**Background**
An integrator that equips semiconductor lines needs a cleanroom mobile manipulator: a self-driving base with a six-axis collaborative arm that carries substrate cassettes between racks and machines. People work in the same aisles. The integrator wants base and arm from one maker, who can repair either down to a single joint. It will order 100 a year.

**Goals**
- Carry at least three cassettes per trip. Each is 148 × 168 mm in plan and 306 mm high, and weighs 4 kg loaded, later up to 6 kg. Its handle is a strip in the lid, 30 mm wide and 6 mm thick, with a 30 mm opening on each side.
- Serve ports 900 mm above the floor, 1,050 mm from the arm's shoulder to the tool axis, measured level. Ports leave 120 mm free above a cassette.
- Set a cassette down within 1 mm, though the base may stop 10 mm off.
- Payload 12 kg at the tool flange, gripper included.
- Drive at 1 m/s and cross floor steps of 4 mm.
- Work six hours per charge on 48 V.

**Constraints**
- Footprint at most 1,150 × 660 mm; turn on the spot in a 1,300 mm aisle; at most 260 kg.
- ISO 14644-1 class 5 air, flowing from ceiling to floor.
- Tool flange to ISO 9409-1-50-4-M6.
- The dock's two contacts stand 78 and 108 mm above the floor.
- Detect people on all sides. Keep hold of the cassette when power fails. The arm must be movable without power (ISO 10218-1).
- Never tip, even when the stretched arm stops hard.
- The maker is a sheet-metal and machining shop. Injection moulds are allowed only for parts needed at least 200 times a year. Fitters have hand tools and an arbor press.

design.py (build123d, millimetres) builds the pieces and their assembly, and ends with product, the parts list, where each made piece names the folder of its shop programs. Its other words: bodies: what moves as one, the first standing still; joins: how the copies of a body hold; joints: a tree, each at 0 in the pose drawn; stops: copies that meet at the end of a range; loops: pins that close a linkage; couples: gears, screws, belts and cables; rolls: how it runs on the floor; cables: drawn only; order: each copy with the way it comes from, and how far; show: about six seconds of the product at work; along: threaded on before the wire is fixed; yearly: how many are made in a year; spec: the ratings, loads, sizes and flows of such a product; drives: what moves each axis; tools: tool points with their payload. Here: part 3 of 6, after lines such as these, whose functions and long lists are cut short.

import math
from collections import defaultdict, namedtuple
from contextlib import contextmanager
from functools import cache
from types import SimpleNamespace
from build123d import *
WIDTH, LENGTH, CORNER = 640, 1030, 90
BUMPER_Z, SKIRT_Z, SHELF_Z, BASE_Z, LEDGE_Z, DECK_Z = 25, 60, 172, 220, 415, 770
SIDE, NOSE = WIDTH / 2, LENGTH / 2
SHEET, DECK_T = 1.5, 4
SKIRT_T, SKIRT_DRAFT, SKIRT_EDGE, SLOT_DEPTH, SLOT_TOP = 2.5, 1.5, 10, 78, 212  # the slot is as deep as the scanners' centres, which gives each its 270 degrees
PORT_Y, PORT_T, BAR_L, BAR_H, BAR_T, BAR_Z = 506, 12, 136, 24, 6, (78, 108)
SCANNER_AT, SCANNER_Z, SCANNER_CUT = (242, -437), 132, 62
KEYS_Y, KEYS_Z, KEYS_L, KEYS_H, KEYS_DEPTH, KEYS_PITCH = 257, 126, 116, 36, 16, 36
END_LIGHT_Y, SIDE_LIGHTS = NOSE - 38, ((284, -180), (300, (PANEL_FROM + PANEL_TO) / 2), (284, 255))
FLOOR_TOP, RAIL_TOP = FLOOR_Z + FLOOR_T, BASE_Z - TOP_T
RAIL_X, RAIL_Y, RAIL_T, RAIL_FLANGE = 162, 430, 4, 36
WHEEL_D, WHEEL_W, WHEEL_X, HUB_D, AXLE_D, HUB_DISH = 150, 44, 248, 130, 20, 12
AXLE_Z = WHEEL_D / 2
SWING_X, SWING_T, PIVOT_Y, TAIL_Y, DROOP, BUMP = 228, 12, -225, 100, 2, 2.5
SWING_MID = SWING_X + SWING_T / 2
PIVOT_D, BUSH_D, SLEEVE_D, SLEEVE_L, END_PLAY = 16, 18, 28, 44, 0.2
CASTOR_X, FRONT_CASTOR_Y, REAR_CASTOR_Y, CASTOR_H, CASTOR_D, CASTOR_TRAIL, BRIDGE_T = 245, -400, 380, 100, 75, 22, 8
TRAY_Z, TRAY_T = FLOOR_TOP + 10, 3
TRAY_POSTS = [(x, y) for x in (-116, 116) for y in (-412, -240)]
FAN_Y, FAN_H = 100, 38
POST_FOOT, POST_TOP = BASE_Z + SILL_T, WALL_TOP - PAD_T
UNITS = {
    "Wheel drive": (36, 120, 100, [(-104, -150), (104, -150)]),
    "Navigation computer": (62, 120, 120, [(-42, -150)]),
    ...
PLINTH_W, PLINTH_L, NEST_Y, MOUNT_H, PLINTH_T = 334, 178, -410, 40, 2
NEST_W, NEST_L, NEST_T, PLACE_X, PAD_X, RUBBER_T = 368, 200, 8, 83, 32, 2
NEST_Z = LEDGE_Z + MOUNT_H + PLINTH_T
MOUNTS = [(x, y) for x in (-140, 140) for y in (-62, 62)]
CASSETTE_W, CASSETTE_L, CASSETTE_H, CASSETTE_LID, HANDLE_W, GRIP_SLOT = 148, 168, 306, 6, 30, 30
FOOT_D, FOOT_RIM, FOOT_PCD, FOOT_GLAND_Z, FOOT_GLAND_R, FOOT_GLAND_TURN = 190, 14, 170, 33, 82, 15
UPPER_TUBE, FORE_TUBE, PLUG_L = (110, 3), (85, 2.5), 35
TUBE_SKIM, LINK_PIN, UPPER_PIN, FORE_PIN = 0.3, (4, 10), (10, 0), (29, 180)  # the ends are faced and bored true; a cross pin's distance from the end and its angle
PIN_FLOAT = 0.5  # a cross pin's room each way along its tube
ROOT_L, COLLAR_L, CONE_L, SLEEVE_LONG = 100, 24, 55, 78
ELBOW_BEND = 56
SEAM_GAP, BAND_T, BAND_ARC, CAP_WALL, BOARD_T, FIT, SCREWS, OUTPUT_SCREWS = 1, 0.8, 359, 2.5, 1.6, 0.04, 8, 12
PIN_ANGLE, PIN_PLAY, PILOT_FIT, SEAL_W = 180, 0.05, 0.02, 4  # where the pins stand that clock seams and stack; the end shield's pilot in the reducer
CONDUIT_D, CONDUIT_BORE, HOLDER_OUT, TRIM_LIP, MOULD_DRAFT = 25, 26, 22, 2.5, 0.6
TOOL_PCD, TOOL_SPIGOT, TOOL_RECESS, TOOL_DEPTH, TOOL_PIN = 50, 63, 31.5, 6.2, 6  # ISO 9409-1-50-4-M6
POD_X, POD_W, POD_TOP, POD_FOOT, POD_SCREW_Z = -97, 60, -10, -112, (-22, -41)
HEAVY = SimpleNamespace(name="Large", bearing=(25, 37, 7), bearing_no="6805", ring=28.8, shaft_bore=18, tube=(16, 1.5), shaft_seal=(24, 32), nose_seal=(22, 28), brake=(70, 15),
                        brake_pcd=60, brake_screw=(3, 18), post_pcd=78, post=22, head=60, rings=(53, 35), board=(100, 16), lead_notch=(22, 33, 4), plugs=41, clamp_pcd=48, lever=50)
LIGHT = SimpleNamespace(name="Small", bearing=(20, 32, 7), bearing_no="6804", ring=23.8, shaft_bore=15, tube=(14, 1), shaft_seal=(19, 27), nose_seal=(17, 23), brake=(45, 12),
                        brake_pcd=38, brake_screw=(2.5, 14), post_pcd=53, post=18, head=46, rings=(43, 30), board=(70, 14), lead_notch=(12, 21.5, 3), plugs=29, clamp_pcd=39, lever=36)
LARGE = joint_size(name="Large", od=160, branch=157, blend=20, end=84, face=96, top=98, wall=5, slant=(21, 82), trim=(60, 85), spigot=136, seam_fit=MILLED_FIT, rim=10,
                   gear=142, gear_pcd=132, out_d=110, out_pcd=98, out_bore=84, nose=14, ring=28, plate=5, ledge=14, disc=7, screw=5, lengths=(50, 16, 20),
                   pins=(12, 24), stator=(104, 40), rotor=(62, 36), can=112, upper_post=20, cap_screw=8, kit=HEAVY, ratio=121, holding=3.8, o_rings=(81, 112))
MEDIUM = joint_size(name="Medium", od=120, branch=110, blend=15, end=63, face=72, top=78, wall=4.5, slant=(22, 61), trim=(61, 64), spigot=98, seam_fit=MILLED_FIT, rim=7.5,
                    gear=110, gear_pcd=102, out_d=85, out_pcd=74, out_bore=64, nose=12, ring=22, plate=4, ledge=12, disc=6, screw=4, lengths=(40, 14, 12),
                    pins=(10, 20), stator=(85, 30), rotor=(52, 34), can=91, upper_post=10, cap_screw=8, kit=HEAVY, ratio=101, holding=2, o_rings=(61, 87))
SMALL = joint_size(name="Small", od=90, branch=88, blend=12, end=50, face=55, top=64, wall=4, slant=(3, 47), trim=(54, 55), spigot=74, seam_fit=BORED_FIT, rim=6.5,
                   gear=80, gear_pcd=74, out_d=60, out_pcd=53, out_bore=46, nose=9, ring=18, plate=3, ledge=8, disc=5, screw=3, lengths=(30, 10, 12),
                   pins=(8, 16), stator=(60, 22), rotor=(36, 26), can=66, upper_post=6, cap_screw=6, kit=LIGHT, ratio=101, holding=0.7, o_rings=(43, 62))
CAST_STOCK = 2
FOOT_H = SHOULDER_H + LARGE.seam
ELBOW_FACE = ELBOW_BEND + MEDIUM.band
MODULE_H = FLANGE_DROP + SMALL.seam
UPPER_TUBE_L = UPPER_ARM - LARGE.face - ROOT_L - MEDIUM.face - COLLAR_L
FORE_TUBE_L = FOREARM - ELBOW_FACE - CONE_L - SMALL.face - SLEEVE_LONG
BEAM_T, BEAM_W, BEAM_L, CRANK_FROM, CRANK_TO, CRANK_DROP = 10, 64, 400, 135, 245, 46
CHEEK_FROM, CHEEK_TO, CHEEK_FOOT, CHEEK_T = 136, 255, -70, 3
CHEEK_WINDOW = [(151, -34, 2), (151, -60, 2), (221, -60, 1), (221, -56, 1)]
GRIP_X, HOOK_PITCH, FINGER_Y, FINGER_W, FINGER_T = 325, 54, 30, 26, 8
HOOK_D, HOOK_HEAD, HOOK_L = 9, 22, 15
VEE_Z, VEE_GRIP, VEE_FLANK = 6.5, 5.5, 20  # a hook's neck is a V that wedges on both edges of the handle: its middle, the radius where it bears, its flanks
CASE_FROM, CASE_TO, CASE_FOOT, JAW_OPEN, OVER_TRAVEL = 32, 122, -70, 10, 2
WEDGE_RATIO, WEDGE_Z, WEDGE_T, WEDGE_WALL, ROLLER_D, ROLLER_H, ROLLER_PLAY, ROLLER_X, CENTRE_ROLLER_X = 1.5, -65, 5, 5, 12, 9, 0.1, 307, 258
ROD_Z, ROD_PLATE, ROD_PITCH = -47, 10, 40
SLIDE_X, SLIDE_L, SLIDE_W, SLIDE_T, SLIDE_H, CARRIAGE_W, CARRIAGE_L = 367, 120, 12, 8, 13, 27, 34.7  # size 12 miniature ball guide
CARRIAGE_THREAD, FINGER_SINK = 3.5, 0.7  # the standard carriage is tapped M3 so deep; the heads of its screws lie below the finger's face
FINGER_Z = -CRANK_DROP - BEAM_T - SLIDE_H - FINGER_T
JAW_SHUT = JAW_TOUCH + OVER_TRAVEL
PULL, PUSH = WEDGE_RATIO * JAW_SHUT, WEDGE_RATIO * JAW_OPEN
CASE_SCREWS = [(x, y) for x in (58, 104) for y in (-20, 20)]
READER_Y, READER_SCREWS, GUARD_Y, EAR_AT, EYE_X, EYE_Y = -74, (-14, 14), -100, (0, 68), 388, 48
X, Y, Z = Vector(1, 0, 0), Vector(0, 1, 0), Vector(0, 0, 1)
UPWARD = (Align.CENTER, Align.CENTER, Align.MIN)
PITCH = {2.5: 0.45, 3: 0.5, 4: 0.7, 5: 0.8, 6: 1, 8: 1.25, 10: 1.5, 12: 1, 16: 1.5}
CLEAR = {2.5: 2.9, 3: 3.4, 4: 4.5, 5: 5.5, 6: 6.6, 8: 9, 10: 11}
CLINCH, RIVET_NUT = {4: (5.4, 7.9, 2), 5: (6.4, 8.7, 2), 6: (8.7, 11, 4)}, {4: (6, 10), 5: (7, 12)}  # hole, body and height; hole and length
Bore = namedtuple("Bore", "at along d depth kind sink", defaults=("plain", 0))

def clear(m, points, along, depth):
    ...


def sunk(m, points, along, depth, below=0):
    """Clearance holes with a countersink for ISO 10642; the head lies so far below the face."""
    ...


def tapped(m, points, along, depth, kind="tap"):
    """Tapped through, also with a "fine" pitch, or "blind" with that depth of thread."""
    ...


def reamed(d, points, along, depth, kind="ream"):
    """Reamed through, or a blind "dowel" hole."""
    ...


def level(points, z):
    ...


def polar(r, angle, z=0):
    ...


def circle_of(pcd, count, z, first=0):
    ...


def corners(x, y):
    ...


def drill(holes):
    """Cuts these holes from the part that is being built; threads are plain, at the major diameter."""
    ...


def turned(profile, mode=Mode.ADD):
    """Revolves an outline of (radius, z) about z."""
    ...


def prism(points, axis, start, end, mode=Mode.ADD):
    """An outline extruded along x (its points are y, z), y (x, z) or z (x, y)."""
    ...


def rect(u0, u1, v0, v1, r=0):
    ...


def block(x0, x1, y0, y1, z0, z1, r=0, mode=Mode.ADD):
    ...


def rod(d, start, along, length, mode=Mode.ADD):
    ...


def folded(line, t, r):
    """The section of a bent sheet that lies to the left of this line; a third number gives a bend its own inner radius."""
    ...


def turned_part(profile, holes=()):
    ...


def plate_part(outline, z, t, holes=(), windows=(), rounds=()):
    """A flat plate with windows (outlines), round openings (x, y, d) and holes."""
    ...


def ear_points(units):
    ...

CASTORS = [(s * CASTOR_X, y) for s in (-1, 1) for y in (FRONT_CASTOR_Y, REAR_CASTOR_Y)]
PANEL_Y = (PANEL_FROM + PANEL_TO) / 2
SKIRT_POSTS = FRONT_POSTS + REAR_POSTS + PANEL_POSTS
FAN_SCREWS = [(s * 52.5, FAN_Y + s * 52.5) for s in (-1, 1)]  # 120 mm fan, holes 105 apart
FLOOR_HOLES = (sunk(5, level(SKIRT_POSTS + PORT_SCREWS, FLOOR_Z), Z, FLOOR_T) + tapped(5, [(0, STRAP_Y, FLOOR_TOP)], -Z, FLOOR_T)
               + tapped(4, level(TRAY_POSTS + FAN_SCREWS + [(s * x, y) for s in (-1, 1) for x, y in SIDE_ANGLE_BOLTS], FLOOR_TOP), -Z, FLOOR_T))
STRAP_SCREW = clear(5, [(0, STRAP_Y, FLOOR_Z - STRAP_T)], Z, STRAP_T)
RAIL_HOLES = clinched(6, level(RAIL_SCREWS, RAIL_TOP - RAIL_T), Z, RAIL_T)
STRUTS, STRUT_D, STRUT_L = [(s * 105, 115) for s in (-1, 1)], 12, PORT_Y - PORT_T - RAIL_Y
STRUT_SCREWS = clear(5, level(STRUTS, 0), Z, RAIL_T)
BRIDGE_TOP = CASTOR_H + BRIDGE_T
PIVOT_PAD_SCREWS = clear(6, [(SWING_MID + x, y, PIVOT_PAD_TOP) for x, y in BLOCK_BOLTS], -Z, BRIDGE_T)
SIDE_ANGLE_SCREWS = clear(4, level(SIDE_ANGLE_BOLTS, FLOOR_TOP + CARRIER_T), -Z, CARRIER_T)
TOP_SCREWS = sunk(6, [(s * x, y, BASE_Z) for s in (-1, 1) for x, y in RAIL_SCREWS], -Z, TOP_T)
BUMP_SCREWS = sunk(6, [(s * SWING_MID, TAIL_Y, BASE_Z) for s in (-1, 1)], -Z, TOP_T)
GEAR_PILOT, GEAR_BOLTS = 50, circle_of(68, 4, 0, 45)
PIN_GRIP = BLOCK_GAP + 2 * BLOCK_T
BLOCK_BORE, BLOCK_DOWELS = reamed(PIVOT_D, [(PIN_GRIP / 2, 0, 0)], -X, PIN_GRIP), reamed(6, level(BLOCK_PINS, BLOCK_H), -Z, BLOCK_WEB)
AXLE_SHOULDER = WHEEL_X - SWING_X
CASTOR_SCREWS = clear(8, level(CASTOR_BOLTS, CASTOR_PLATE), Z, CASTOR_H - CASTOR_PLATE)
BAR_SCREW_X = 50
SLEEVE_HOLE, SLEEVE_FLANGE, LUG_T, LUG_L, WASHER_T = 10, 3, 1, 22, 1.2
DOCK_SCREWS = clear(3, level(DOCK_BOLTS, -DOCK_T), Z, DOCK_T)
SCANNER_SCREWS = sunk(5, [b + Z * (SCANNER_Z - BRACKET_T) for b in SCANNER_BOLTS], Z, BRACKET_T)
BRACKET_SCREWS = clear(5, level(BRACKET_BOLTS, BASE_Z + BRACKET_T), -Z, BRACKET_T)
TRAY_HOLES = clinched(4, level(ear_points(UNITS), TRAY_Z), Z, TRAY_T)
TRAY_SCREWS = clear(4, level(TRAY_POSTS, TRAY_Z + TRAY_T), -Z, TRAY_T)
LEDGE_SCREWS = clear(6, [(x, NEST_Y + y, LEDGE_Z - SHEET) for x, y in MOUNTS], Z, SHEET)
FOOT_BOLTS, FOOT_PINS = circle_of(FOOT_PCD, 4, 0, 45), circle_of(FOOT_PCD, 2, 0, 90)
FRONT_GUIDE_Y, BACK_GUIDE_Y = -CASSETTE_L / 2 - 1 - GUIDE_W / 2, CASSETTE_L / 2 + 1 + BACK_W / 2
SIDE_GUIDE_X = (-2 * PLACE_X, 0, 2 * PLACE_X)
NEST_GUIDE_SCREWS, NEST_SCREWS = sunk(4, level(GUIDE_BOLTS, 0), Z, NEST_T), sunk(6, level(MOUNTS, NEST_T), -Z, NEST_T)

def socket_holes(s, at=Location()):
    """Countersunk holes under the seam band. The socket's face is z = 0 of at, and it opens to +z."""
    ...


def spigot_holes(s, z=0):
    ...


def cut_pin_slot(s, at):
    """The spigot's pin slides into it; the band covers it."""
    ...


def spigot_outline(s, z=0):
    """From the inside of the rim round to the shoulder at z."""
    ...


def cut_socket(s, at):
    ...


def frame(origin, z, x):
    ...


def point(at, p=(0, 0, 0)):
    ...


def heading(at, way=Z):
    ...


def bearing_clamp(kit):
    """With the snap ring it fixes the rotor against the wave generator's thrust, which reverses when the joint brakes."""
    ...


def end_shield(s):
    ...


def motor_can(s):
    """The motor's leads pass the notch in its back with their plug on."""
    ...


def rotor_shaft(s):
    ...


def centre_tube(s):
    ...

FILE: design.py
def make_large_end_shield():
    return end_shield(LARGE)


def make_medium_end_shield():
    return end_shield(MEDIUM)


def make_small_end_shield():
    return end_shield(SMALL)


def make_large_bearing_clamp():
    return bearing_clamp(HEAVY)


def make_small_bearing_clamp():
    return bearing_clamp(LIGHT)


def make_large_motor_can():
    return motor_can(LARGE)


def make_medium_motor_can():
    return motor_can(MEDIUM)


def make_small_motor_can():
    return motor_can(SMALL)


def make_large_rotor_shaft():
    return rotor_shaft(LARGE)


def make_medium_rotor_shaft():
    return rotor_shaft(MEDIUM)


def make_small_rotor_shaft():
    return rotor_shaft(SMALL)


def make_large_centre_tube():
    return centre_tube(LARGE)


def make_medium_centre_tube():
    return centre_tube(MEDIUM)


def make_small_centre_tube():
    return centre_tube(SMALL)


# ================================================================ foot, link tubes, elbow, end module
FOOT_POCKET_AT, FOOT_POCKET_D, FOOT_FLAT_Z = 94, 32, 20
FOOT_SOCKET = Pos(0, 0, FOOT_H)
FOOT_SCREWS = clear(8, [b + Z * FOOT_RIM for b in FOOT_BOLTS], -Z, FOOT_RIM)
FOOT_GLAND = tapped(16, [polar(FOOT_GLAND_R, FOOT_GLAND_TURN, FOOT_GLAND_Z)], -polar(1, FOOT_GLAND_TURN), 14)
FOOT_HOLES = reamed(8.05, FOOT_PINS, Z, 10, "dowel") + FOOT_GLAND + socket_holes(LARGE, FOOT_SOCKET)


def socket_outline(s, z):
    """From the outside of a turned socket, over its face at z, to the floor of its bore."""
    seat, r = s.branch / 2 - BAND_T, s.spigot / 2
    return [(seat, z - s.band), (seat, z), (r, z, -0.5), (r, z - s.band + 0.5)]


FOOT = ([(74, 0, -1), (FOOT_D / 2, 0, -1), (FOOT_D / 2, FOOT_RIM, 3), (LARGE.branch / 2, FOOT_H - 22, 20), (LARGE.branch / 2, FOOT_H - LARGE.band)] + socket_outline(LARGE, FOOT_H)
        + [(66, FOOT_H - LARGE.band + 0.5), (66, FOOT_H - 20), (71, FOOT_H - 28), (74, FOOT_RIM)])


def make_arm_foot():
    with BuildPart() as p:
        turned(FOOT)
        with Locations(*circle_of(2 * FOOT_POCKET_AT, 4, FOOT_RIM, 45)):
            Cylinder(FOOT_POCKET_D / 2, FOOT_H, align=UPWARD, mode=Mode.SUBTRACT)
        with Locations(Rot(0, 0, FOOT_GLAND_TURN) * Pos(FOOT_GLAND_R + 10, 0, FOOT_FLAT_Z)):
            Box(20, 100, FOOT_H, align=UPWARD, mode=Mode.SUBTRACT)
        cut_pin_slot(LARGE, FOOT_SOCKET)
        drill(FOOT_SCREWS + FOOT_HOLES)
    return p.part


def collar_outline(s, tube, length, outside, inside):
    """A tube's end piece: spigot below z = 0, and a plug that is bonded into the tube beyond length."""
    plug = tube[0] / 2 - tube[1] + TUBE_SKIM - 0.05
    return spigot_outline(s) + [(s.branch / 2, 0, -0.5)] + outside + [(plug, length), (plug, length + PLUG_L, -1), (plug - 3 - TUBE_SKIM, length + PLUG_L)] + inside


UPPER_ROOT = collar_outline(LARGE, UPPER_TUBE, ROOT_L, [(78.5, 16, 60), (56, 82, 60), (56, ROOT_L, -0.5)], [(48.95, 82), (58, 50)])
UPPER_COLLAR = collar_outline(MEDIUM, UPPER_TUBE, COLLAR_L, [(55, COLLAR_L)], [(48.95, 10), (41.5, 2)])
ELBOW_COLLAR = collar_outline(MEDIUM, FORE_TUBE, CONE_L, [(55, 10, 30), (43.5, 44, 30), (43.5, CONE_L, -0.5)], [(36.95, 40), (41.5, 22)])
WRIST_COLLAR = collar_outline(SMALL, FORE_TUBE, SLEEVE_LONG, [(44, SLEEVE_LONG, -1)], [(36.95, 9), (30.5, 2)])


def link_pin(tube, pin, z):
    """The cross pin is pressed into the plug through a slot in the tube: it sets the collar's direction while the glue cures, and backs the bond."""
    return reamed(LINK_PIN[0], [polar(tube[0] / 2, pin[1], z)], -polar(1, pin[1]), LINK_PIN[1])


def collar_holes(s, tube, pin, length):
    return spigot_holes(s) + link_pin(tube, pin, length + pin[0])


def tube_pins(tube, pin, length):
    return link_pin(tube, pin, pin[0]) + link_pin(tube, pin, length - pin[0])


UPPER_ROOT_HOLES, UPPER_COLLAR_HOLES = collar_holes(LARGE, UPPER_TUBE, UPPER_PIN, ROOT_L), collar_holes(MEDIUM, UPPER_TUBE, UPPER_PIN, COLLAR_L)
ELBOW_COLLAR_HOLES, WRIST_COLLAR_HOLES = collar_holes(MEDIUM, FORE_TUBE, FORE_PIN, CONE_L), collar_holes(SMALL, FORE_TUBE, FORE_PIN, SLEEVE_LONG)
UPPER_TUBE_HOLES, FORE_TUBE_HOLES = tube_pins(UPPER_TUBE, UPPER_PIN, UPPER_TUBE_L), tube_pins(FORE_TUBE, FORE_PIN, FORE_TUBE_L)


def make_upper_arm_root():
    return turned_part(UPPER_ROOT, UPPER_ROOT_HOLES)


def make_upper_arm_collar():
    return turned_part(UPPER_COLLAR, UPPER_COLLAR_HOLES)


def make_elbow_collar():
    return turned_part(ELBOW_COLLAR, ELBOW_COLLAR_HOLES)


def make_wrist_collar():
    return turned_part(WRIST_COLLAR, WRIST_COLLAR_HOLES)


def link_outline(tube, length):
    r, raw, deep = tube[0] / 2, tube[0] / 2 - tube[1], PLUG_L + 1
    bore = raw + TUBE_SKIM
    return [(bore, 0, -0.5), (r, 0), (r, length), (bore, length, -0.5), (bore, length - deep), (raw, length - deep), (raw, deep), (bore, deep)]


def link_tube(tube, length, pins):
    """Its faced ends set the link's length, so the pins stand in slots."""
    with BuildPart() as p:
        turned(link_outline(tube, length))
        with BuildSketch(*[Plane(h.at, x_dir=Z, z_dir=h.along) for h in pins]):
            RectangleRounded(LINK_PIN[0] + 2 * PIN_FLOAT, LINK_PIN[0] + PIN_PLAY, LINK_PIN[0] / 2)
        extrude(amount=LINK_PIN[1], mode=Mode.SUBTRACT)
    return p.part


def make_upper_arm_tube():
    return link_tube(UPPER_TUBE, UPPER_TUBE_L, UPPER_TUBE_HOLES)


def make_forearm_tube():
    return link_tube(FORE_TUBE, FORE_TUBE_L, FORE_TUBE_HOLES)


ELBOW_SOCKETS = frame((-ELBOW_FACE, 0, 0), -X, Z), Pos(0, 0, ELBOW_FACE)
ELBOW_BORE = MEDIUM.spigot - 2 * CAST_STOCK


def elbow_bend(d, reach):
    """A quarter bend of that diameter, with straight ends that run past the sockets' faces by reach."""
    with BuildPart() as p:
        with BuildSketch(Plane.XY.offset(ELBOW_BEND)) as section:
            Circle(d / 2)
        revolve(section.sketch, Axis((-ELBOW_BEND, 0, ELBOW_BEND), Y), 90)
        rod(d, (0, 0, ELBOW_BEND), Z, MEDIUM.band + reach)
        rod(d, (-ELBOW_BEND, 0, 0), -X, MEDIUM.band + reach)
    return p.part


def make_elbow():
    with BuildPart() as p:
        add(elbow_bend(MEDIUM.branch, 0))
        add(elbow_bend(ELBOW_BORE, 1), mode=Mode.SUBTRACT)
        for at in ELBOW_SOCKETS:
            cut_socket(MEDIUM, at)
    return p.part


MODULE_FLOOR, MODULE_SIDE_Z, SPOT_D, SPOT_DEPTH = 18 - MODULE_H, -28, 12, 0.5
MODULE_GROOVE = (SMALL.od - 1, 12 - MODULE_H, 13 - MODULE_H)
END_MODULE = ([(0, TOOL_DEPTH - MODULE_H), (TOOL_RECESS / 2, TOOL_DEPTH - MODULE_H), (TOOL_RECESS / 2, -MODULE_H, -1), (TOOL_SPIGOT / 2, -MODULE_H, -1), (TOOL_SPIGOT / 2, 6.5 - MODULE_H),
               (SMALL.r, 6.5 - MODULE_H, -2), (SMALL.r, -SMALL.band, -0.5)] + socket_outline(SMALL, 0) + [(36, 0.5 - SMALL.band), (36, MODULE_FLOOR), (0, MODULE_FLOOR)])
TOOL_BOLTS, TOOL_PIN_AT = circle_of(TOOL_PCD, 4, 0, 45), polar(TOOL_PCD / 2, 0)
PORT_ANGLES = (20, -100, -122, 55)
MODULE_PORTS = [h for a in PORT_ANGLES for h in tapped(8, [polar(SMALL.r - SPOT_DEPTH, a, MODULE_SIDE_Z)], -polar(1, a), 10, "fine")]
MODULE_HOLES = (tapped(6, [b - Z * MODULE_H for b in TOOL_BOLTS], Z, 12, "blind") + reamed(TOOL_PIN, [TOOL_PIN_AT - Z * MODULE_H], Z, TOOL_DEPTH, "dowel") + socket_holes(SMALL)
                + MODULE_PORTS + tapped(3, [(-SMALL.r, 0, z) for z in POD_SCREW_Z], X, 10))
POD_BACK, INTERFACE_T = -SMALL.r - 3, 5
POD_SCREWS = clear(3, [(POD_BACK, 0, z) for z in POD_SCREW_Z], X, 4)
CAMERA_X, CAMERA_W, CAMERA_PLUG_Z, POD_SEAM_X = (POD_X - SMALL.r) / 2 - 1, 29, POD_FOOT + 16, POD_X + 15
CAMERA_SOCKET, SOCKET_D, PLUG_OUT, PLUG_TAIL = Vector(CAMERA_X, POD_W / 2 + 2, CAMERA_PLUG_Z), 15, 21, 30  # IEC 61076-2-109, M12 x 1, X-coded
CAMERA_THREAD = tapped(12, [CAMERA_SOCKET], -Y, 10)


def make_end_module():
    with BuildPart() as p:
        turned(END_MODULE)
        turned(rect(MODULE_GROOVE[0] / 2, SMALL.od, *MODULE_GROOVE[1:]), Mode.SUBTRACT)
        for h in MODULE_PORTS:
            rod(SPOT_D, h.at, -h.along, 1, Mode.SUBTRACT)
        cut_pin_slot(SMALL, Location())
        drill(MODULE_HOLES)
    return p.part


def make_module_key():
    """A sealed teach button; the wall's face is z = 0."""
    return turned_part([(0, 2.5), (5.5, 2.5, 1), (5.5, 0), (4, 0), (4, -11), (0, -11)])


def make_tool_socket():
    """IEC 61076-2-104, M8 x 1 with eight pins"""
    return turned_part([(0, 1), (3, 1), (3, 7), (4, 7), (4, 2.5), (5.5, 2.5, -0.5), (5.5, 0), (4, 0), (4, -11), (0, -11)])


def make_tool_interface():
    return turned_part([(0, 0), (26, 0), (26, INTERFACE_T, -1), (0, INTERFACE_T)])


def pod_outline(inset, back):
    x, y, r = POD_X + inset, POD_W / 2 - inset, 22 - inset
    return [(x, -y, r), (back, -y), (back, y), (x, y, r)]


def pod_form(inset, back):
    with BuildPart() as p:
        prism(pod_outline(inset, back), Z, POD_FOOT, POD_TOP - inset)
        fillet([e for e in p.edges().group_by(Axis.Z)[-1] if e.center().X < back - 1], 14 - inset)
    return p.part


def make_camera_pod():
    with BuildPart() as p:
        add(pod_form(0, -30))
        block(POD_SEAM_X - 0.4, POD_SEAM_X + 0.4, -POD_W, POD_W, POD_FOOT, 0, mode=Mode.SUBTRACT)
        add(pod_form(0.5, -30))
        rod(SMALL.od, (0, 0, 0), -Z, 150, Mode.SUBTRACT)
        add(pod_form(CAP_WALL, POD_BACK), mode=Mode.SUBTRACT)
        drill(POD_SCREWS + [Bore(Vector(POD_X, 0, h.at.Z), X, 6.5, 20) for h in POD_SCREWS])
        r = SOCKET_D / 2 + 0.5  # the camera's socket slides up this notch, and stands out of it
        prism(rect(CAMERA_X - r, CAMERA_X + r, POD_FOOT - 2 * r, CAMERA_PLUG_Z + r, r - 0.5), Y, 0, POD_W, Mode.SUBTRACT)
    return p.part


def make_camera():
    with BuildPart() as p:
        prism(pod_outline(CAP_WALL + 0.1, POD_BACK - 0.1), Z, POD_FOOT, POD_FOOT + 6)  # ring light
        block(CAMERA_X - CAMERA_W / 2, CAMERA_X + CAMERA_W / 2, -CAMERA_W / 2, CAMERA_W / 2, POD_FOOT + 6, POD_FOOT + 50, 2)
        rod(20, (CAMERA_X, 0, POD_FOOT), Z, 3, Mode.SUBTRACT)
        rod(SOCKET_D, CAMERA_SOCKET, -Y, CAMERA_SOCKET.Y)
        drill(CAMERA_THREAD)
    return p.part


def make_camera_plug():
    """An angled plug, whose knurled nut is turned from outside the pod; the socket's face is z = 0, and the lead leaves toward +x"""
    with BuildPart() as p:
        turned([(0, -8), (6, -8, -0.6), (6, 0), (SOCKET_D / 2, 0), (SOCKET_D / 2, 11, -0.5), (7, 11), (7, PLUG_OUT + 8, 3), (0, PLUG_OUT + 8)])
        rod(11, (0, 0, PLUG_OUT), X, PLUG_TAIL)
    return p.part


def conduit_clamp(d):
    """A band round a link tube, with its buckle, and the conduit's eye toward +x. The eye's rib, which locks in the conduit, is left out"""
    eye = d / 2 + HOLDER_OUT
    with BuildPart() as p:
        turned(rect(d / 2, d / 2 + 3, -10, 10))
        block(d / 2 + 1, eye, -12, 12, -10, 10)
        rod(CONDUIT_D + 10, (eye, 0, -10), Z, 20)
        block(eye + 15, eye + 25, -5, 5, -8, 8, 2)
        with Locations(*[Rot(0, 0, a) * Pos(d / 2 + 5, 0) for a in (195, 215, 235)]):
            Box(6, 10, 14)
        rod(CONDUIT_BORE, (eye, 0, -10), Z, 20, Mode.SUBTRACT)
    return p.part


# ================================================================ gripper
BEAM_END_Z = -CRANK_DROP
BEAM_BOLTS = clear(6, [b - Z * BEAM_T for b in TOOL_BOLTS], Z, BEAM_T)
BEAM_CASE_SCREWS = clear(5, level(CASE_SCREWS, 0), -Z, BEAM_T)
BEAM_READER_SCREWS = clear(4, [(x, READER_Y, 0) for x in READER_SCREWS], -Z, BEAM_T)
BAR_BOLTS = [(EYE_X, y) for y in (-14, 14)]
BEAM_UNDER, SLIDE_BOLTS = BEAM_END_Z - BEAM_T, [(SLIDE_X, y) for y in range(-50, 51, 25)]

BEAM_SLIDE_SCREWS = sunk(4, level(SLIDE_BOLTS, BEAM_END_Z), -Z, BEAM_T)
CRANK = Vector(CRANK_TO - CRANK_FROM, 0, BEAM_END_Z)
CHEEK_BOLTS = [Vector(CRANK_FROM, 0, 0) + CRANK * share + Y.cross(CRANK).normalized() * (BEAM_T / 2) for share in (0.15, 0.5, 0.85)]
BEAM_HOLES = (BEAM_BOLTS + BEAM_CASE_SCREWS + BEAM_READER_SCREWS + reamed(20, [(0, 0, 0)], -Z, BEAM_T) + reamed(TOOL_PIN + 0.05, [TOOL_PIN_AT], -Z, BEAM_T)
              + tapped(4, level(BAR_BOLTS + [(CENTRE_ROLLER_X, 0)], BEAM_END_Z), -Z, BEAM_T) + BEAM_SLIDE_SCREWS
              + [h for s in (-1, 1) for h in tapped(3, [b + Y * (s * BEAM_W / 2) for b in CHEEK_BOLTS], Y * -s, 8, "blind")])
CHEEK_SCREWS = clear(3, [(b.X, b.Z, 0) for b in CHEEK_BOLTS], Z, CHEEK_T)
PILOT_PLUG = [(0, -8), (10.025, -8, -0.5), (10.025, 0), (TOOL_RECESS / 2 - FIT / 2, 0), (TOOL_RECESS / 2 - FIT / 2, 5.5, -1), (0, 5.5)]


def make_gripper_beam():
    w, (ex, ey) = BEAM_W / 2, EAR_AT
    with BuildPart() as p:
        prism(folded([(BEAM_L, BEAM_END_Z), (CRANK_TO, BEAM_END_Z), (CRANK_FROM, 0), (-BEAM_W, 0)], BEAM_T, 20), Y, -LENGTH, LENGTH)
        head = [(SLIDE_X - SLIDE_W, w, 6), (SLIDE_X - SLIDE_W, SLIDE_L / 2, 4), (SLIDE_X + SLIDE_W, SLIDE_L / 2, 4), (SLIDE_X + SLIDE_W, w, 3), (BEAM_L, w, 6)]
        plan = [(-33, READER_Y - 18, 6), (30, READER_Y - 18, 6), (30, -w, 6), *[(x, -y, r) for x, y, r in head], *head[::-1], (30, w, 6), (30, ey + 26, 20), (-33, ey + 26, 20)]
        prism(plan, Z, -100, 0, Mode.INTERSECT)
        rod(32.5, (ex, ey, 0), -Z, BEAM_T, Mode.SUBTRACT)
        block(CRANK_TO + 40, SLIDE_X - 22, -12, 12, -100, 0, 10, Mode.SUBTRACT)
        drill(BEAM_HOLES)
    return p.part


def make_beam_cheek():
    """Lies in x, z beside the crank, and guards the actuator's rod."""
    top = (CHEEK_FROM - CRANK_FROM) * CRANK.Z / CRANK.X
    outline = [(CHEEK_FROM, top, 2), (CHEEK_FROM, CHEEK_FOOT, 3), (CHEEK_TO, CHEEK_FOOT, 3), (CHEEK_TO, BEAM_END_Z, 2), (CRANK_TO, BEAM_END_Z, 20)]
    return plate_part(outline, 0, CHEEK_T, CHEEK_SCREWS, [CHEEK_WINDOW])


def make_pilot_plug():
    return turned_part(PILOT_PLUG)


JAW_Z, ROD_FROM = FINGER_Z + FINGER_T, CASE_TO + PULL
JAW_BOLTS, WEDGE_BOLTS = [(SLIDE_X + x, y) for x, y in corners(10, 7.5)], [(ROD_FROM + ROD_PLATE / 2, s * 8) for s in (-1, 1)]
CASE_HOLES = tapped(5, level(CASE_SCREWS, -BEAM_T), -Z, 10)
ROD_HOLES, WEDGE_SCREWS = tapped(4, level(WEDGE_BOLTS, WEDGE_Z + WEDGE_T), Z, 10), clear(4, level(WEDGE_BOLTS, WEDGE_Z), Z, WEDGE_T)
JAW_HOLES, SLIDE_HOLES = tapped(3, level(JAW_BOLTS, JAW_Z), Z, CARRIAGE_THREAD), tapped(4, level(SLIDE_BOLTS, BEAM_UNDER), -Z, SLIDE_T)
HOOKS = [(GRIP_X + s * HOOK_PITCH / 2, 0) for s in (-1, 1)]
FINGER_SCREWS = sunk(3, level(JAW_BOLTS, FINGER_Z), Z, FINGER_T, FINGER_SINK)
FINGER_HOLES = FINGER_SCREWS + tapped(4, level(HOOKS + [(ROLLER_X, 0)], FINGER_Z), Z, FINGER_T)
# The wedge's slots, from the open end to the shut one: a slanted one for each finger's roller, and a straight one for the roller on the beam, which centres the grip
WEDGE_SLOTS = [((ROLLER_X - PUSH, s * (FINGER_Y + JAW_OPEN)), (ROLLER_X + PULL, s * (FINGER_Y - JAW_SHUT))) for s in (1, -1)] + [((CENTRE_ROLLER_X - PUSH, 0), (CENTRE_ROLLER_X + PULL, 0))]
VEE_ROOT, VEE_MOUTH = (round(CASSETTE_LID / 2 + (d / 2 - VEE_GRIP) * math.tan(math.radians(VEE_FLANK)), 2) for d in (HOOK_D, HOOK_HEAD))
HOOK_CONE = [(2.25, 0), (HOOK_HEAD / 2, 0), (HOOK_HEAD / 2, VEE_MOUTH - VEE_Z), (HOOK_D / 2, VEE_ROOT - VEE_Z), (2.25, VEE_ROOT - VEE_Z)]
HOOK = [(2.25, VEE_ROOT - VEE_Z), (HOOK_D / 2, VEE_ROOT - VEE_Z), (HOOK_D / 2, -VEE_ROOT - VEE_Z), (HOOK_HEAD / 2, -VEE_MOUTH - VEE_Z), (HOOK_HEAD / 2, -HOOK_L, -1.5), (4.48, -HOOK_L),
        (2.25, 2.23 - HOOK_L)]


ROD_TAIL, NUT_FROM, NUT_L = 60, 80, 8


def actuator_rods(play, tail):
    """The screw's tube between two guide rods."""
    with BuildPart() as p:
        for y, d in ((-ROD_PITCH / 2, 8), (0, 12), (ROD_PITCH / 2, 8)):
            rod(d + play, (tail, y, ROD_Z), X, ROD_FROM - tail)
    return p.part


def make_gripper_case():
    with BuildPart() as p:
        block(CASE_FROM, CASE_TO, -BEAM_W / 2, BEAM_W / 2, CASE_FOOT, -BEAM_T, 4)
        for y in (-BEAM_W / 2, BEAM_W / 2):
            block(CASE_FROM + 8, CASE_TO - 12, y - 1.5, y + 1.5, -42, -26, mode=Mode.SUBTRACT)
        add(actuator_rods(0.06, ROD_TAIL - PULL - 1), mode=Mode.SUBTRACT)
        rod(18.4, (NUT_FROM - PULL - 1, 0, ROD_Z), X, PULL + 1 + NUT_L + PUSH, Mode.SUBTRACT)
        drill(CASE_HOLES)
    return p.part


def make_gripper_rod():
    with BuildPart() as p:
        add(actuator_rods(0, ROD_TAIL))
        rod(18, (NUT_FROM, 0, ROD_Z), X, NUT_L)
        prism(rect(-ROD_PITCH / 2 - 8, ROD_PITCH / 2 + 8, WEDGE_Z + WEDGE_T, 2 * ROD_Z - WEDGE_Z - WEDGE_T, 3), X, ROD_FROM, ROD_FROM + ROD_PLATE)
        drill(ROD_HOLES)
    return p.part


def wedge_blank():
    ((x0, y0), (x1, y1)), _, ((stem, _), _) = WEDGE_SLOTS
    rim = ROLLER_D / 2 + WEDGE_WALL
    corner = rim * math.tan(math.atan(WEDGE_RATIO) / 2)  # where the edge beside a slanted slot meets the square ends
    half = [(ROD_FROM, 14, 2), (ROD_FROM + 14, 14, 6), (ROD_FROM + 26, 7, 10), (stem - 22, 7, 10), (stem - 10, rim + 1, 10), (x0 - rim - 6, rim + 1, 5),
            (x0 - rim, y0 + rim, 8), (x0 + corner, y0 + rim, 8), (x1 + rim, y1 + corner, 8)]
    return plate_part(half + [(x, -y, r) for x, y, r in half[::-1]], WEDGE_Z, WEDGE_T, WEDGE_SCREWS)


def make_wedge_plate():
    with BuildPart() as p:
        add(wedge_blank())
        with BuildSketch(Plane.XY.offset(WEDGE_Z)):
            for ends in WEDGE_SLOTS:
                SlotCenterPoint((Vector(ends[0]) + Vector(ends[1])) / 2, ends[1], ROLLER_D + ROLLER_PLAY)
        extrude(amount=WEDGE_T, mode=Mode.SUBTRACT)
    return p.part


def make_cam_roller():
    """Its shoulder stands on z = 0. Stud and needle roller are drawn as one"""
    with BuildPart() as p:
        turned([(0, -7), (2, -7, -0.4), (2, 0), (4, 0), (4, 0.5), (ROLLER_D / 2, 0.5, -0.3), (ROLLER_D / 2, ROLLER_H - 0.5, -0.3), (4, ROLLER_H - 0.5), (4, ROLLER_H), (0, ROLLER_H)])
        with BuildSketch(Plane.XY.offset(ROLLER_H)):
            RegularPolygon(1.25, 6, major_radius=False)
        extrude(amount=-3, mode=Mode.SUBTRACT)
    return p.part


def slide_section(play):
    """The rail in x and z; the rows of balls are ridges on the carriage"""
    w, foot = SLIDE_W / 2 + play, BEAM_UNDER - SLIDE_T - play
    half = [(w, BEAM_UNDER), (w, foot + 4), (w - 1, foot + 3), (w, foot + 2), (w, foot)]
    return [(SLIDE_X + x, z) for x, z in half] + [(SLIDE_X - x, z) for x, z in half[::-1]]


def make_jaw_rail():
    with BuildPart() as p:
        prism(slide_section(0), Y, -SLIDE_L / 2, SLIDE_L / 2)
        drill(SLIDE_HOLES)
    return p.part


def make_gripper_jaw():
    with BuildPart() as p:
        block(SLIDE_X - CARRIAGE_W / 2, SLIDE_X + CARRIAGE_W / 2, -CARRIAGE_L / 2, CARRIAGE_L / 2, JAW_Z, BEAM_UNDER - 3, 1)
        prism(slide_section(0.03), Y, -CARRIAGE_L, CARRIAGE_L, Mode.SUBTRACT)
        drill(JAW_HOLES)
    return p.part


def make_finger():
    """Its four countersunk screws centre it on the carriage."""
    return plate_part(rect(HOOKS[0][0] - HOOK_HEAD / 2, SLIDE_X + CARRIAGE_W / 2 + 2, -FINGER_W / 2, FINGER_W / 2, 4), FINGER_Z, FINGER_T, FINGER_HOLES)


def make_hook():
    return turned_part(HOOK)


def make_hook_cone():
    return turned_part(HOOK_CONE)


EYE_BAR_SCREWS = clear(4, [(0, y, 4) for x, y in BAR_BOLTS], -Z, 4)
EYE_BAR_HOLES = tapped(12, [(0, s * EYE_Y, 4) for s in (-1, 1)], -Z, 4)


def make_sensor_bar():
    return plate_part(rect(-11, 11, -EYE_Y - 12, EYE_Y + 12, 5), 0, 4, EYE_BAR_SCREWS + EYE_BAR_HOLES)


def make_grip_sensor():
    return turned_part([(0, -22), (6, -22, -0.5), (6, 4), (8.5, 4), (8.5, 10, -1), (0, 10)])


READER_TOP = -BEAM_T - SHEET
GUARD_BOLTS = [(x, z) for x in (-33, 39) for z in (-19, -56)]
GUARD_SCREWS = clear(3, [(x, GUARD_Y, z) for x, z in GUARD_BOLTS], Y, SHEET)
READER_HOLES = tapped(4, [(x, READER_Y, READER_TOP) for x in READER_SCREWS], -Z, 8) + tapped(3, [(x, GUARD_Y + SHEET, z) for x, z in GUARD_BOLTS], Y, 6)


def make_reader_guard():
    with BuildPart() as p:
        prism(folded([(READER_Y + 16, -BEAM_T), (GUARD_Y, -BEAM_T), (GUARD_Y, -64)], SHEET, SHEET), X, -40, 46)
        drill(clear(4, [(x, READER_Y, -BEAM_T) for x in READER_SCREWS], -Z, SHEET) + GUARD_SCREWS)
    return p.part


def make_code_reader():
    with BuildPart() as p:
        block(-28, 36, READER_Y - 20, READER_Y + 20, -56, READER_TOP, 4)
        prism(rect(-38, 44, -61, -14, 4), Y, GUARD_Y + SHEET, READER_Y - 18.5)
        rod(26, (4, READER_Y, -56), -Z, 6)
        for z in (-24, -42):
            rod(12, (36, READER_Y, z), X, 10)
        drill(READER_HOLES)
    return p.part


# ================================================================ standard parts
HEADS = {"Cap screw": ("ISO4762", {2.5: 4.5, 3: 5.5, 4: 7, 5: 8.5, 6: 10, 8: 13, 10: 16}), "Button screw": ("ISO7380", {3: 5.7, 4: 7.6, 5: 9.5, 6: 10.5}),
         "Sunk screw": ("ISO10642", {m: 2.24 * m for m in CLEAR})}


def screw(kind, m, length):
    r, tip = HEADS[kind][1][m] / 2, -0.6 * PITCH[m] - 0.05
    top = {"Cap screw": m, "Button screw": 0.55 * m, "Sunk screw": 0}[kind]
    head = {"Cap screw": [(m / 2, 0), (r, 0), (r, top, -0.08 * m)], "Button screw": [(m / 2, 0), (r, 0), (r, 0.08 * m), (0.8 * r, 0.33 * m), (0.42 * r, top)],
            "Sunk screw": [(m / 2, m / 2 - r), (r, 0)]}[kind]
    with BuildPart() as p:
        turned([(0, -length), (m / 2, -length, tip), *head, (0, top)])
        with BuildSketch(Plane.XY.offset(top)):
            RegularPolygon(0.4 * m if kind == "Cap screw" else 0.3 * m, 6, major_radius=False)
        extrude(amount=-0.4 * m, mode=Mode.SUBTRACT)
    return p.part


def dowel(d, length):
    return turned_part([(0, 0), (d / 2, 0, -d / 10), (d / 2, length, -d / 10), (0, length)])


def set_screw(length):
    with BuildPart() as p:
        turned([(0, -length), (1.5, -length, -0.36), (1.5, 0), (0, 0)])
        with BuildSketch():
            RegularPolygon(0.75, 6, major_radius=False)
        extrude(amount=-1.2, mode=Mode.SUBTRACT)
    return p.part


def spacer_thread(length):
    return min(7, length - 1)


def spacer(m, length):
    """A hexagon spacer on z = 0, stud below and thread above."""
    with BuildPart() as p:
        with BuildSketch():
            RegularPolygon({3: 2.75, 4: 3.5}[m], 6, major_radius=False)
        extrude(amount=length)
        rod(m, (0, 0, 0), -Z, 6)
        rod(m, (0, 0, length), -Z, spacer_thread(length), Mode.SUBTRACT)
    return p.part


def clinch_nut(m):
    shank, body, h = CLINCH[m]
    return turned_part([(m / 2, -0.9), (shank / 2, -0.9), (shank / 2, 0), (body / 2, 0), (body / 2, h), (m / 2, h)])


def rivet_nut(m):
    """Its head lies flush at z = 0; the fold behind the wall is left out"""
    d, length = RIVET_NUT[m]
    return turned_part([(m / 2, -length), (d / 2, -length, -0.3), (d / 2, -0.75), (d / 2 + 0.75, 0), (m / 2, 0)])


# ================================================================ where each copy stands, in the order of assembly
HOME, HALF_TURN = Location(), Rot(0, 0, 180)
FRONT_WEB, PORT_AT = frame((0, RAIL_T - RAIL_Y, 0), -Y, X), frame((0, PORT_T - PORT_Y, 0), -Y, X)
places, bodies, joins, order, joints, couples, drives = defaultdict(list), defaultdict(list), [], [], [], [], []
stops, loops, cables, wheels, screw_kinds, benches = [], [], [], [], {}, [order]


def xyz(v):
    return [round(c, 4) for c in v]


def copy(name, at, body="chassis"):
    places[name].append(at)
    bodies[body].append(f"{name}-{len(places[name])}")
    return bodies[body][-1]


def step(names, way, travel, then=None):
    """They come from that side; then is a second move of the way out."""
    benches[-1].append({"put": names} | ({"from": xyz(way), "travel": travel} if then is None else {"path": [xyz(Vector(way) * travel), xyz(then)]}))


def fit(name, at, way, travel, body="chassis", **held):
    """Puts one copy in from that side; held names its joins, as weld=[copies]."""
    made = copy(name, at, body)
    step([made], way, travel)
    joins.extend([made, other, how] for how, others in held.items() for other in others)
    return made


def wrap(name, at, body, how, **held):
    made = copy(name, at, body)
    benches[-1].append({"put": [made], "in_place": how})
    joins.extend([made, other, how] for how, others in held.items() for other in others)
    return made


@contextmanager
def aside(name, way, travel, then=None):
    """What is fitted inside is built on a bench, and then put in as one."""
    benches.append([])
    yield
    order.append({"group": name, "steps": benches.pop()})
    step(["@" + name], way, travel, then)


def fasten(kind, m, length, holes, at=HOME, body="chassis", sunk_by=0, then=None):
    """A screw in each of these holes of the piece that stands at at."""
    name, ways = f"{kind} M{m}x{length}", defaultdict(list)
    screw_kinds[name] = kind, m, length
    for h in holes:
        ways[tuple(xyz(heading(at, -h.along)))].append(copy(name, at * Plane(h.at, z_dir=-h.along).location, body))
    for way, names in ways.items():
        step(names, way, length + 2 + sunk_by, then)


def fit_pin(size, hole, at, body, proud, *hosts):
    """A dowel, pressed into this hole until it stands so far out."""
    return fit(f"Dowel {size[0]}x{size[1]}", at * Plane(hole.at - hole.along * proud, z_dir=hole.along).location, heading(at, -hole.along), size[1] + 2, body, press=hosts)


def set_nuts(kind, m, holes, at, host):
    """A clinch nut pressed, or a rivet nut crimped, into each of these holes of host."""
    made = [copy(f"{kind} nut M{m}", at * Plane(h.at, z_dir=-h.along).location) for h in holes]
    step(made, heading(at, -holes[0].along), 15)
    joins.extend([nut, host, "press" if kind == "Clinch" else "crimp"] for nut in made)


def hinge(name, on, moves, at, **more):
    joints.append({"name": name, "type": "hinge", "on": on, "moves": moves, "at": xyz(point(at)), "axis": xyz(heading(at)), **more})


def mount_units(units, z, way=Z, travel=200):
    for name, (w, l, h, spots) in units.items():
        for x, y in spots:
            fit(name, Pos(x, y, z), way, travel)
    fasten("Cap screw", 4, 10 if z < BASE_Z else 8, clear(4, level(ear_points(units), z + 3), -Z, 3))


def fit_button(name, at, wall):
    out = heading(at)
    made = fit(name, at, out, 40)
    fit("Button nut", at * Pos(0, 0, -wall), -out, 36)
    return made


def fit_castor(k, body):
    at, fork, wheel = Pos(*CASTORS[k - 1]), f"castor {k} fork", f"castor {k} wheel"
    axle = at * frame((0, CASTOR_TRAIL, CASTOR_D / 2), X, Y)
    parts = [copy("Castor plate", at, body), copy("Castor fork", at, fork), copy("Castor wheel", axle, wheel)]
    step(parts, -Z, 110)
    fasten("Cap screw", 8, 12, CASTOR_SCREWS, at, body)
    hinge(f"castor {k} swivel", body, fork, at * Pos(0, 0, 90))
    hinge(wheel, fork, wheel, axle)
    wheels.append([wheel, parts[2]])


def build_chassis():
    floor = fit("Floor plate", HOME, Z, 10)
    rails = [fit("Chassis rail", at, Z, 200, weld=[floor]) for at in (HOME, HALF_TURN)]
    for at in (HOME, HALF_TURN):
        fit("Chassis web", at * FRONT_WEB, Z, 200, weld=[floor, *rails])
    for s, turn, rail in zip((1, -1), (HOME, HALF_TURN), rails):
        fit("Castor bridge", Pos(s * CASTOR_X, REAR_CASTOR_Y) * turn, X * s, 160, weld=[floor, rail])
        gusset = fit("Pivot gusset", Pos(0, PIVOT_Y) * turn * Rot(90, 0, 0), X * s, 160, weld=[floor, rail])
        fit("Pivot pad", Pos(0, PIVOT_Y) * turn, X * s, 140, weld=[gusset])
    carriers = [fit("Bumper rail", at, Z, 200, weld=[floor]) for at in (HOME, HALF_TURN)]
    for at, rail in zip((HOME, HALF_TURN), rails):
        set_nuts("Clinch", 6, RAIL_HOLES, at, rail)
    fit("Earthing strap", HOME, -Z, 20)
    fasten("Button screw", 5, 8, STRAP_SCREW)
    return floor, carriers


def build_drive(side, s, floor):
    out, swing, wheel = X * s, f"{side} swing", f"{side} wheel"
    flange, pivot = frame((s * SWING_X, 0, AXLE_Z), out, Y), frame((s * SWING_MID, PIVOT_Y, AXLE_Z), out, Y)
    hub, pad = flange * Pos(0, 0, AXLE_SHOULDER), Pos(0, PIVOT_Y) * Rot(0, 0, 180 * (s < 0))
    with aside(f"{side} drive", -Z, 6, out * 290):  # it slides in from the side, and rises onto its dowels
        arm = fit("Swing arm", frame((s * SWING_MID - SWING_T / 2, 0, AXLE_Z), X, Y), out, 10, swing)
        fit("Castor shoe", Pos(s * CASTOR_X, FRONT_CASTOR_Y, (s < 0) * (CASTOR_H + BRIDGE_TOP)) * Rot(0, 180 * (s < 0), 0), -Z, 30, swing, weld=[arm])
        sleeve = fit("Pivot sleeve", pivot, -out, 40, swing, press=[arm])
        fit("Pivot bush", pivot * Pos(0, 0, -SLEEVE_L / 2), -out, 20, swing, press=[sleeve])
        fit("Pivot bush", pivot * Pos(0, 0, SLEEVE_L / 2 - 15), out, 20, swing, press=[sleeve])
        motor = [copy("Wheel gearmotor", flange, swing), copy("Wheel axle", flange, wheel)]
        step(motor, -out, 70)
        fasten("Cap screw", 6, 22, clear(6, [b + Z * SWING_T for b in GEAR_BOLTS], -Z, SWING_T), flange, swing)
        fit("Wheel key", hub, Y, 20, wheel, press=[motor[1]])
        with aside(f"{side} wheel", out, 50):
            rim = fit("Wheel hub", hub, out, 10, wheel)
            tyre = fit("Tyre", hub, out, 50, wheel, glue=[rim])
        fit("Wheel washer", hub * Pos(0, 0, WHEEL_W - HUB_DISH), out, 20, wheel)
        fasten("Cap screw", 6, 16, clear(6, [(0, 0, WHEEL_W - HUB_DISH + 3)], -Z, 3), hub, wheel)
        clevis, head = Pos(point(pivot)), pivot * Pos(0, 0, PIN_GRIP / 2)
        cheeks = fit("Pivot block", clevis, Z, 60)
        for hole in BLOCK_DOWELS:
            fit_pin((6, 12), hole, clevis, "chassis", 5, cheeks)
        pin = fit("Pivot pin", head, out, 90)
        fit("E-clip", head * Pos(0, 0, -PIN_GRIP - 1.525) * Rot(0, 0, 180), Y, 40, snap=[pin])
    fasten("Cap screw", 6, 20, PIVOT_PAD_SCREWS, pad)
    hinge(swing, "chassis", swing, frame(point(pivot), X, Y), range=[-DROOP, BUMP], holds_by="load")  # the floor sets it
    hinge(wheel, swing, wheel, frame(point(hub), X, Y))
    fit_castor(2 + s, swing)
    fit_castor(3 + s, "chassis")
    stops.append({"joint": swing, "at": -DROOP, "between": [arm, floor]})
    drives.append({"joint": wheel, "by": motor, "rated": 24, "peak": 70, "speed": 900, "brake": True})
    wheels.append([wheel, tyre])
    return swing, arm


def build_base(carriers, rockers):
    for x, z in STRUTS:
        fit("Port strut", FRONT_WEB * Pos(x, z, RAIL_T), Z, 120)
    fasten("Button screw", 5, 12, STRUT_SCREWS, FRONT_WEB)
    with aside("charging port", Z, 200):
        fit("Charging panel", PORT_AT, -Y, 10)
        fit("Dock switch", PORT_AT, Y, 20)
        fasten("Cap screw", 3, 20, DOCK_SCREWS, PORT_AT)
        for s, z in zip((-1, 1), BAR_Z):
            fit("Charging bar", PORT_AT * Pos(0, z, PORT_T), -Y, 20)
            for side in (-1, 1):
                fit("Contact sleeve", PORT_AT * Pos(side * BAR_SCREW_X, z), Y, 20)
                seat = PORT_AT * frame((side * BAR_SCREW_X, z, -SLEEVE_FLANGE), -Z, X * -side)
                if side == s:
                    fit("Ring lug", seat, Y, 20)
                    seat *= Pos(0, 0, LUG_T)
                fit("Spring washer", seat, Y, 20)
                fasten("Cap screw", 5, 22, clear(5, [Z * WASHER_T], -Z, WASHER_T), seat)
    for x, y in SKIRT_POSTS:
        fit("Skirt post", Pos(x, y, FLOOR_TOP), Z, 200)
    fasten("Sunk screw", 5, 16, [h for h in FLOOR_HOLES if h.sink])
    for x, y in TRAY_POSTS:
        fit("Spacer M4x10", Pos(x, y, FLOOR_TOP), Z, 20)
    with aside("electrics plate", Z, 200):
        set_nuts("Clinch", 4, TRAY_HOLES, HOME, fit("Electrics plate", HOME, Z, 10))
    fasten("Button screw", 4, 8, TRAY_SCREWS)
    mount_units(UNITS, TRAY_Z + TRAY_T)
    fit("Fan", Pos(0, FAN_Y, FLOOR_TOP), Z, 200)
    fasten("Cap screw", 4, 45, clear(4, level(FAN_SCREWS, FLOOR_TOP + FAN_H), -Z, FAN_H))
    for turn, carrier in zip((HOME, HALF_TURN), carriers):
        fit("Bumper", turn, heading(turn, -Y), 320, glue=[carrier])
    for k, turn in enumerate((HOME, HALF_TURN), 1):
        with aside(f"side bumper {k}", Z, 60):
            fit("Side bumper", turn, heading(turn, X), 20, glue=[fit("Bumper angle", turn, Z, 10)])
        fasten("Cap screw", 4, 8, SIDE_ANGLE_SCREWS, turn)
    with aside("top plate", Z, 130):
        top = fit("Top plate", HOME, Z, 10)
        for s, (swing, arm) in zip((1, -1), rockers):
            post = fit("Bump post", frame((s * SWING_MID, TAIL_Y, RAIL_TOP), -Z, X), -Z, 20)
            stops.append({"joint": swing, "at": BUMP, "between": [arm, post]})
        fasten("Sunk screw", 6, 16, BUMP_SCREWS)
    fasten("Sunk screw", 6, 16, TOP_SCREWS)
    return top


def build_skirts():
    """They slide on under the top plate, each with its lights, and the scanners are let down through them. All come off again with frame, battery and arm in place."""
    def side_lights(under, k, sides):
        x, y = SIDE_LIGHTS[k]
        for s in sides:
            fit("Side light", Pos(s * x, y, SHELF_Z) * Rot(0, 0, 90), Z, 60, glue=[under])

    for name, end in (("Front skirt", -1), ("Rear skirt", 1)):
        with aside(name.lower(), Y * end, NOSE):
            half = fit(name, HOME, Z, 10)
            fit("End light", Pos(0, end * END_LIGHT_Y, SHELF_Z), Z, 60, glue=[half])
            side_lights(half, 1 + end, (1, -1))
    for s, turn in ((1, HOME), (-1, HALF_TURN)):
        with aside(f"wheel cover {'left' if s > 0 else 'right'}", X * s, 90):
            side_lights(fit("Wheel cover", Pos(0, PANEL_Y) * turn, Z, 10), 1, (s,))
    for s in (1, -1):
        posts = [(x, y) for x, y in SKIRT_POSTS if s * x > 0]
        fasten("Button screw", 5, 12, clear(5, level(posts, SHELF_Z), -Z, SKIRT_T), sunk_by=POST_FOOT - SHELF_Z, then=X * s * SIDE)
    lean = (KEYS_Z - SKIRT_Z) * math.tan(math.radians(SKIRT_DRAFT))
    keys = Pos(SIDE - lean, KEYS_Y, KEYS_Z) * Rot(0, -SKIRT_DRAFT, 0) * frame((0, 0, 0), X, Y)
    with aside("key panel", heading(keys), 70):
        fit("Key recess", keys, X, 10, glue=[half])
        for name, x in (("Power button", -KEYS_PITCH), ("Stop button", 0), ("Key switch", KEYS_PITCH)):
            fit_button(name, keys * Pos(x, 0, -KEYS_DEPTH), 2)
    for k, turn in enumerate((HOME, HALF_TURN), 1):
        at = turn * Pos(*SCANNER_AT)
        with aside(f"scanner {k}", Z, 100):
            fit("Scanner bracket", at, Z, 10)
            fit("Scanner", at * Pos(0, 0, SCANNER_Z), Z, 20)
            fasten("Sunk screw", 5, 12, SCANNER_SCREWS, at)
        fasten("Cap screw", 5, 10, BRACKET_SCREWS, at)


def build_nest(turn, k):
    at = turn * Pos(0, NEST_Y, NEST_Z)
    with aside(f"nest {k}", Z, 100):
        tray = fit("Nest tray", at, Z, 10)
        for x in SIDE_GUIDE_X:
            fit("Nest guide", at * Pos(x, 0, NEST_T) * Rot(0, 0, 90), Z, 40)
        for x in (-PLACE_X, PLACE_X):
            fit("Nest guide", at * Pos(x, FRONT_GUIDE_Y, NEST_T), Z, 40)
            fit("Back guide", at * Pos(x, BACK_GUIDE_Y, NEST_T), Z, 40)
            fit("Nest sensor", at * Pos(x, 0, NEST_T), -Z, 20)
            fit("Sensor nut", at * Pos(x, 0, -6), -Z, 30)
            for dx in (-PAD_X, PAD_X):
                fit("Nest pad", at * Pos(x + dx, 0, NEST_T), Z, 40, glue=[tray])
        fasten("Sunk screw", 4, 16, NEST_GUIDE_SCREWS, at)
        fit("Nest plinth", at * Rot(180, 0, 0), -Z, 50)
        for x, y in MOUNTS:
            fit("Nest mount", at * Pos(x, y, -PLINTH_T - MOUNT_H), -Z, 50)
        fasten("Sunk screw", 6, 20, NEST_SCREWS, at)
    fasten("Button screw", 6, 12, LEDGE_SCREWS, turn)
